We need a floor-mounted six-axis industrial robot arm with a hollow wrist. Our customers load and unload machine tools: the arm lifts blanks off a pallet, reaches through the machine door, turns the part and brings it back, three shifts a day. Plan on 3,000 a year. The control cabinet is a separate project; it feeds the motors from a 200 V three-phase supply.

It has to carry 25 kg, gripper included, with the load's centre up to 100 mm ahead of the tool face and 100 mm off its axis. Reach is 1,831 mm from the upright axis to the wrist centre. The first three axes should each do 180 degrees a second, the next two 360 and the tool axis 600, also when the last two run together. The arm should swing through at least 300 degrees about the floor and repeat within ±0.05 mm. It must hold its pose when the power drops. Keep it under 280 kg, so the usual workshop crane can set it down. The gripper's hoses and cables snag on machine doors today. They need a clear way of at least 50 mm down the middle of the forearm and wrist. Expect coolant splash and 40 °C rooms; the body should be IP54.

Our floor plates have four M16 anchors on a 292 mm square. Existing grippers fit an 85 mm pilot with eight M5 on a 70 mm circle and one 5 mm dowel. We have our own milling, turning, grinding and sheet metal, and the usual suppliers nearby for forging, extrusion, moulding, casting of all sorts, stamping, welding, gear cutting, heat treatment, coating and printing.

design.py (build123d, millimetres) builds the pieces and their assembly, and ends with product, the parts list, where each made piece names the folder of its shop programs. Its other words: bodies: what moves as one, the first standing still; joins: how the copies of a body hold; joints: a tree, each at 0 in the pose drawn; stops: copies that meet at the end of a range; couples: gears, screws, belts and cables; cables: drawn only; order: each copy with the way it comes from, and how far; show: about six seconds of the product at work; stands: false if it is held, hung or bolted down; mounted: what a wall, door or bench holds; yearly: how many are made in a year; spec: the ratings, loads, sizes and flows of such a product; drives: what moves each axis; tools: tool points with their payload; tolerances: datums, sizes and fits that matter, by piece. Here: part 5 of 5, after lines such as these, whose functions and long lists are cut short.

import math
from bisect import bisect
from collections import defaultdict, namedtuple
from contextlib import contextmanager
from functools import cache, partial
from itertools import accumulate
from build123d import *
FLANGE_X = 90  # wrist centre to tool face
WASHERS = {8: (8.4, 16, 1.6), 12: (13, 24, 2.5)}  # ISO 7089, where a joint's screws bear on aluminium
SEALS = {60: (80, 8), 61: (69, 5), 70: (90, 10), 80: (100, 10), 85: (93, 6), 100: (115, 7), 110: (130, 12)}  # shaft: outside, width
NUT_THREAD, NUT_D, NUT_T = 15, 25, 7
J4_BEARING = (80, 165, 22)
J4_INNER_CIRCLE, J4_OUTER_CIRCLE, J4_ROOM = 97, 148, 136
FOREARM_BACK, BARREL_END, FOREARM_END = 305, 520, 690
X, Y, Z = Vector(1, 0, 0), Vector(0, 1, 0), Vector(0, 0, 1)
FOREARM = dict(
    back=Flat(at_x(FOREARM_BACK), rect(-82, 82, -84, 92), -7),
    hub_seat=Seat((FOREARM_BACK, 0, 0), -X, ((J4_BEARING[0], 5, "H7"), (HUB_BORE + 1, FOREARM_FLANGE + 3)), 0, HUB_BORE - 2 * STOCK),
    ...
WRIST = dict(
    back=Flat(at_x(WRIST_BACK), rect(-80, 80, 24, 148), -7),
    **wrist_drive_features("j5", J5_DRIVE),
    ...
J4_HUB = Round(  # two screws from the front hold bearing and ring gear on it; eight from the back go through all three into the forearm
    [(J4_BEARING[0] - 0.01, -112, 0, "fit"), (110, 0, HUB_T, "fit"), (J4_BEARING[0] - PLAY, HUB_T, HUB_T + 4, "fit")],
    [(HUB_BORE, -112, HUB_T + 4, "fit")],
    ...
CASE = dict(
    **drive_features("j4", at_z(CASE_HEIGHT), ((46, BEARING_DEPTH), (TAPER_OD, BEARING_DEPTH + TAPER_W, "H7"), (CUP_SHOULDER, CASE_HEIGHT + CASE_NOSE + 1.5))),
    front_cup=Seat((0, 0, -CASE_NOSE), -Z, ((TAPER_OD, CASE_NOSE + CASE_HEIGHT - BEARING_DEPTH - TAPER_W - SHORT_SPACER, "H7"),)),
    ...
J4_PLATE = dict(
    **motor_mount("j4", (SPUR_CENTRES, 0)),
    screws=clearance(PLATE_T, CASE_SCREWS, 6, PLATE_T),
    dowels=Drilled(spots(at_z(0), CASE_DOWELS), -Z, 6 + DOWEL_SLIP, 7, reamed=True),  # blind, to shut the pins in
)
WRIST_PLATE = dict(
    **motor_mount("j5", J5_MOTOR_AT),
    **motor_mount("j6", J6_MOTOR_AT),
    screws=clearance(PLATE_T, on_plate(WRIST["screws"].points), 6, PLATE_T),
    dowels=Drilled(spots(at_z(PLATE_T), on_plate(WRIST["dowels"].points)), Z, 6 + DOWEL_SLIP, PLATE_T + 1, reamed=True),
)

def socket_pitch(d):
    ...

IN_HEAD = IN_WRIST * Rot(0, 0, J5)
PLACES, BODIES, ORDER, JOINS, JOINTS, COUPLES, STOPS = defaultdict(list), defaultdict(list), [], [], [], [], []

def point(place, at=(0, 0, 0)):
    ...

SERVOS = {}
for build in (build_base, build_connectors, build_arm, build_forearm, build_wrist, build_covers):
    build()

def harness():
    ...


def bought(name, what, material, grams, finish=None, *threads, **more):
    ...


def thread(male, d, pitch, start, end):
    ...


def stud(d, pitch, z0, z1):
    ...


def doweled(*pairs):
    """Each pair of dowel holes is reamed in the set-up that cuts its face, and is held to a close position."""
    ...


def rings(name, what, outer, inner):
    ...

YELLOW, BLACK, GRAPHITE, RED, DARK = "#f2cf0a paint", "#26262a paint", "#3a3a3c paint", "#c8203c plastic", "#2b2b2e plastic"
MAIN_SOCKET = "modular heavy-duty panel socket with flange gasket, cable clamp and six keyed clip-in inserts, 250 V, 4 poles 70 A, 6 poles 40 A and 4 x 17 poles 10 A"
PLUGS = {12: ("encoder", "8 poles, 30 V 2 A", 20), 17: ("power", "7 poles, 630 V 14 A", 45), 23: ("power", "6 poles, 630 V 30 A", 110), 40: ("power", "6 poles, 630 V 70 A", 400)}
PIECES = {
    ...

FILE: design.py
    **rings("Bearing 32004", "taper roller bearing 32004, 20 x 42 x 15, dynamic 24 kN, static 27 kN", 34, 64),
    **rings("Bearing 6816", "ball bearing 6816, 80 x 100 x 10, static 13 kN", 70, 82),
    **{name: piece for bore, (od, w) in SEALS.items() for name, piece in bought(f"Shaft seal {bore}", f"rotary shaft seal {bore} x {od} x {w}, {'type A' if od - bore > 10 else 'slim'}, nbr", "rubber", round((od * od - bore * bore) * w / 800), "black rubber").items()},
    **bought("Shaft shim", "shim ring DIN 988 20 x 28 x 0.5, steel", "steel", 1.2),
    **bought("Lock nut M15", "self-locking slotted nut M15x1, 25 x 7", "steel", 15, "zinc steel", thread(False, NUT_THREAD, 1, Z * 0, Z * NUT_T)),
    **bought("Wheel key", "parallel key DIN6885 A 5 x 5 x 12, steel C45", "steel", 2.1),
    **bought("Washer M8", "shaft-end washer 8.4 x 32 x 4, hardened", "steel", 23, "blackened steel"),
    **bought("Washer M4", "shaft-end washer 4.3 x 14 x 2.5, hardened", "steel", 2.7, "blackened steel"),
    **bought("Grease plug", "screw plug DIN908 M10x1, steel, hexagon socket 5, with captive nbr seal", "steel", 7.3, "zinc steel", stud(10, 1, 0, -8)),
    **bought("Taper plug", "screw plug DIN906 M10x1, taper, steel, hexagon socket 5", "steel", 4, "blackened steel", stud(10, 1, 0, -8)),
    **bought("Eye bolt", "eye bolt DIN580 M10, 230 kg, steel C15E, zinc-plated", "steel", 93, "zinc steel", stud(10, 1.5, 0, -17)),
    **bought("Arm buffer", "rubber buffer 30 x 20 M8, one steel stud 15 mm", "rubber", 30, "black rubber", stud(8, 1.25, 0, -15)),  # fenders; they end no range
    **bought("Stop buffer", "polyurethane stop buffer 20 x 15 M6, 90 Shore A, one steel stud 11 mm", "rubber", 10, "black rubber", stud(6, 1, 0, -11)),
    **bought("Stop sleeve", "polyurethane tube 27 x 36, 90 Shore A, 53 long", "rubber", 28, "black rubber"),
    **bought("Harness clip", "P-clip DIN 3016, 34 mm, 20 wide, rubber-lined", "steel", 35, "blackened steel"),
    **bought("Trunk clip", "P-clip DIN 3016, 42 mm, 20 wide, rubber-lined", "steel", 42, "blackened steel"),
    **bought("Pipe clip", "P-clip DIN 3016, 60 mm, 20 wide, rubber-lined", "steel", 56, "blackened steel"),
    **bought("Cable tie", "cable tie 4.8 x 300, polyamide", "plastic", 1.5, "black plastic", flexible=True),
    **bought("Cable entry", "split cable entry frame 60 x 42 with gasket, four slit inserts 5 to 6 mm, strain relief, IP65", "plastic", 35, "black plastic"),
    **bought("Grommet", "rubber grommet 59 x 66, groove 8, nbr", "rubber", 18, "black rubber"),
    **bought("Harness bush", "slit rubber grommet 34 x 50, groove 28, nbr", "rubber", 50, "black rubber"),
    **bought("Ring terminal", "bare ring terminal 4 mm2, M5", "copper, tinned", 1.5, "tin"),
    **bought("Spring washer", "spring lock washer DIN 127 M5", "spring steel", 0.4, "zinc steel"),
    **bought("Main socket", MAIN_SOCKET, "aluminium", 200),
    **bought("Socket insert", MAIN_SOCKET, "plastic", 20, "grey plastic"),
    **bought("Tool socket", "circular panel socket M20, 12 poles, 24 V 2 A, with seal, cap and a keyed plug for the lead at its back", "plastic", 40, RED, stud(20, 1, 0, -16)),
    **bought("Air inlet", "bulkhead push-in fitting M12x1 for 8 mm tube, 10 bar", "brass", 28, "nickel", stud(12, 1, 0, -16)),
    **bought("Breather", "pressure-equalising plug M12x1.5 with membrane and seal, IP67", "plastic", 4, "#d8d4cc plastic", stud(12, 1.5, 0, -10)),
    **bought("Battery box", "battery box with four C cells, 6 V, and resettable fuse 0.5 A", "plastic", 340, "black plastic"),
    **bought("Junction box", "connector housing with keyed plugs, 48 poles, 250 V 16 A, and conduit gland", "aluminium", 220, BLACK),
    **{
        name: piece for d, (use, rating, grams) in PLUGS.items()
        for name, piece in bought(f"Motor plug M{d}", f"angled {use} plug M{d}, keyed, {rating}", "zinc", grams, BLACK, thread(False, d, socket_pitch(d), Z * 0, Z * 8.5)).items()
    },
    "Cable gland": {"bought": "GLAND M12"},
    **{name: {"bought": name.replace("O-ring", "ORING")} for name in PLACES if name.startswith("O-ring")},
    **{f"Plain washer M{size}": {"bought": f"ISO7089 M{size}", "finish": "blackened steel"} for size in WASHERS},  # 300 HV
    **{name: {"bought": name.replace("Dowel", "ISO2338")} for name in PLACES if name.startswith("Dowel 6")},
    **bought("Dowel 5x16", "dowel pin ISO 8734 5 m6 x 16, hardened", "steel", 2.4),
    **bought("Dowel 5x32", "dowel pin ISO 8734 5 m6 x 32, hardened", "steel", 4.9),
    **{name: {"bought": name.replace("Screw", "ISO4762"), "finish": "blackened steel"} for name in PLACES if name.startswith("Screw")},
}
# Rated and peak N m, deg/s. Rated is the motor's torque x ratio x 0.82 to 0.85 (J1 to J3) or 0.68 to 0.75 (wrist).
# The motors of J1, J2, J3 and the wrist are wound for 0.72, 0.6, 0.6 and 0.5 N m/A: at top speed, 4250, 4590, 4640 and 4800 rpm,
# they induce 185, 166, 168 and 145 V. Peak torque is for starting and braking, below these speeds.
# J2 could peak at 4000 N m; the controller caps it at 3000, to spare J1's bearings.
RATINGS = {"J1": (740, 2200, 210), "J2": (1500, 3000, 210), "J3": (520, 1500, 265), "J4": (85, 200, 420), "J5": (85, 200, 420), "J6": (52, 120, 720)}

product = {
    "name": "Six-axis industrial robot with hollow wrist, 25 kg, 1831 mm",
    "yearly": 3000,
    "pieces": PIECES,
    "bodies": dict(BODIES),
    # Screws are class 12.9 and set with thread locker; the flat faces of motor plates, hubs and carriers
    # get anaerobic sealant. Neither is listed as a join
    "joins": JOINS,
    "tolerances": {
        "J4 hub": doweled(J4_HUB.holes["dowels"]),
        "Forearm": {"datums": [[FOREARM_BACK, 0, J4_INNER_CIRCLE / 2 + 10], [FOREARM_BACK + 3, 0, J4_BEARING[0] / 2]], **doweled(FOREARM["hub_dowels"])},
        "J4 gear case": doweled(CASE["dowels"]),
        "J4 motor plate": doweled(J4_PLATE["dowels"]),
        "Wrist housing": doweled(WRIST["dowels"]),
        "Wrist motor plate": doweled(WRIST_PLATE["dowels"]),
    },
    "joints": JOINTS,
    "stops": STOPS,
    "couples": COUPLES,
    "drives": [
        {"joint": axis, "by": [SERVOS[axis].stator, SERVOS[axis].rotor], "rated": rated, "peak": peak, "speed": speed, "brake": True, **({"with": "J5"} if axis == "J6" else {})}
        for axis, (rated, peak, speed) in RATINGS.items()
    ],
    "tools": [{"on": "Tool flange-1", "at": point(IN_HEAD, X * FLANGE_X), "payload_kg": 25}],
    # The controller stands in a cabinet of its own; its stop circuit cuts the amplifier and the brake supply.
    # Rails, all through the main socket:
    #   200 V three-phase from the six-axis amplifier, rated / peak: 10 / 30 A on 2.5 mm2 (J1), 23 / 47 A on 6 mm2 (J2),
    #     10 / 29 A on 2.5 mm2 (J3), 3.8 / 9 A on 0.75 mm2 (J4 to J6)
    #   90 V DC, 2 A, from the brake output, in each motor's power cable
    #   5 V, 1 A, and RS-485 from the encoder inputs, in each motor's encoder cable
    #   6 V from the battery box, fused at 0.5 A, in each encoder cable, to keep the turn counts: 0.3 mA in all, for over two years
    #   earth, to screws in the base casting, the connector plate and the elbow bracket, and in each power cable to the motor's case
    # J1 to J4 have a power cable and an encoder cable each from the socket. Those of J5 and J6 run as one
    # trunk to the junction box, where they are plugged, and from there round the pipe and through the J4 hub.
    # Tool socket (24 V, 2 A) and air inlet (6 bar)
    # reach the junction box, and the flange through the conduit.
    # The main harness is built and tested on a board, and is fitted or changed whole. Its lower end goes down through the J1 liner (52)
    # one insert (29) after the other; the plugs of J3 and J4 (41 at the most) go through the elbow's hole (50) before the slit bush.
    # The plugs of J1 and J2 pass no bore, and all clips open.
    "cables": harness(),
    "order": ORDER,
    "show": [
        {"move": {"J1": 50, "J2": 62, "J3": -5, "J4": 0, "J5": 20, "J6": 90}, "seconds": 1.4},
        {"move": {"J1": 50, "J2": 40, "J3": 15, "J4": 0, "J5": -5, "J6": 90}, "seconds": 0.7},
        {"move": {"J1": -45, "J2": 30, "J3": 10, "J4": 90, "J5": 70, "J6": -90}, "seconds": 1.3},
        {"move": {"J1": -45, "J2": 68, "J3": 55, "J4": 90, "J5": 150, "J6": -90}, "seconds": 1},
        {"move": {"J1": -45, "J2": 68, "J3": 55, "J4": 90, "J5": 150, "J6": 200}, "seconds": 0.6},
        {"move": {"J1": 0, "J2": 0, "J3": 0, "J4": 0, "J5": 0, "J6": 0}, "seconds": 1.4},
    ],
    "stands": False,
    "mounted": ["Base-1"],
    # The IP number is the body's. The forearm's motor bay is shut by gaskets, grommet and pipe, and breathes through a membrane
    "spec": {"grams": 250000, "volts": 200, "watts": 1000, "ip": 54, "loads": [{"on": "Tool flange-1", "newtons": 250, "way": [0, 0, -1]}]},
}
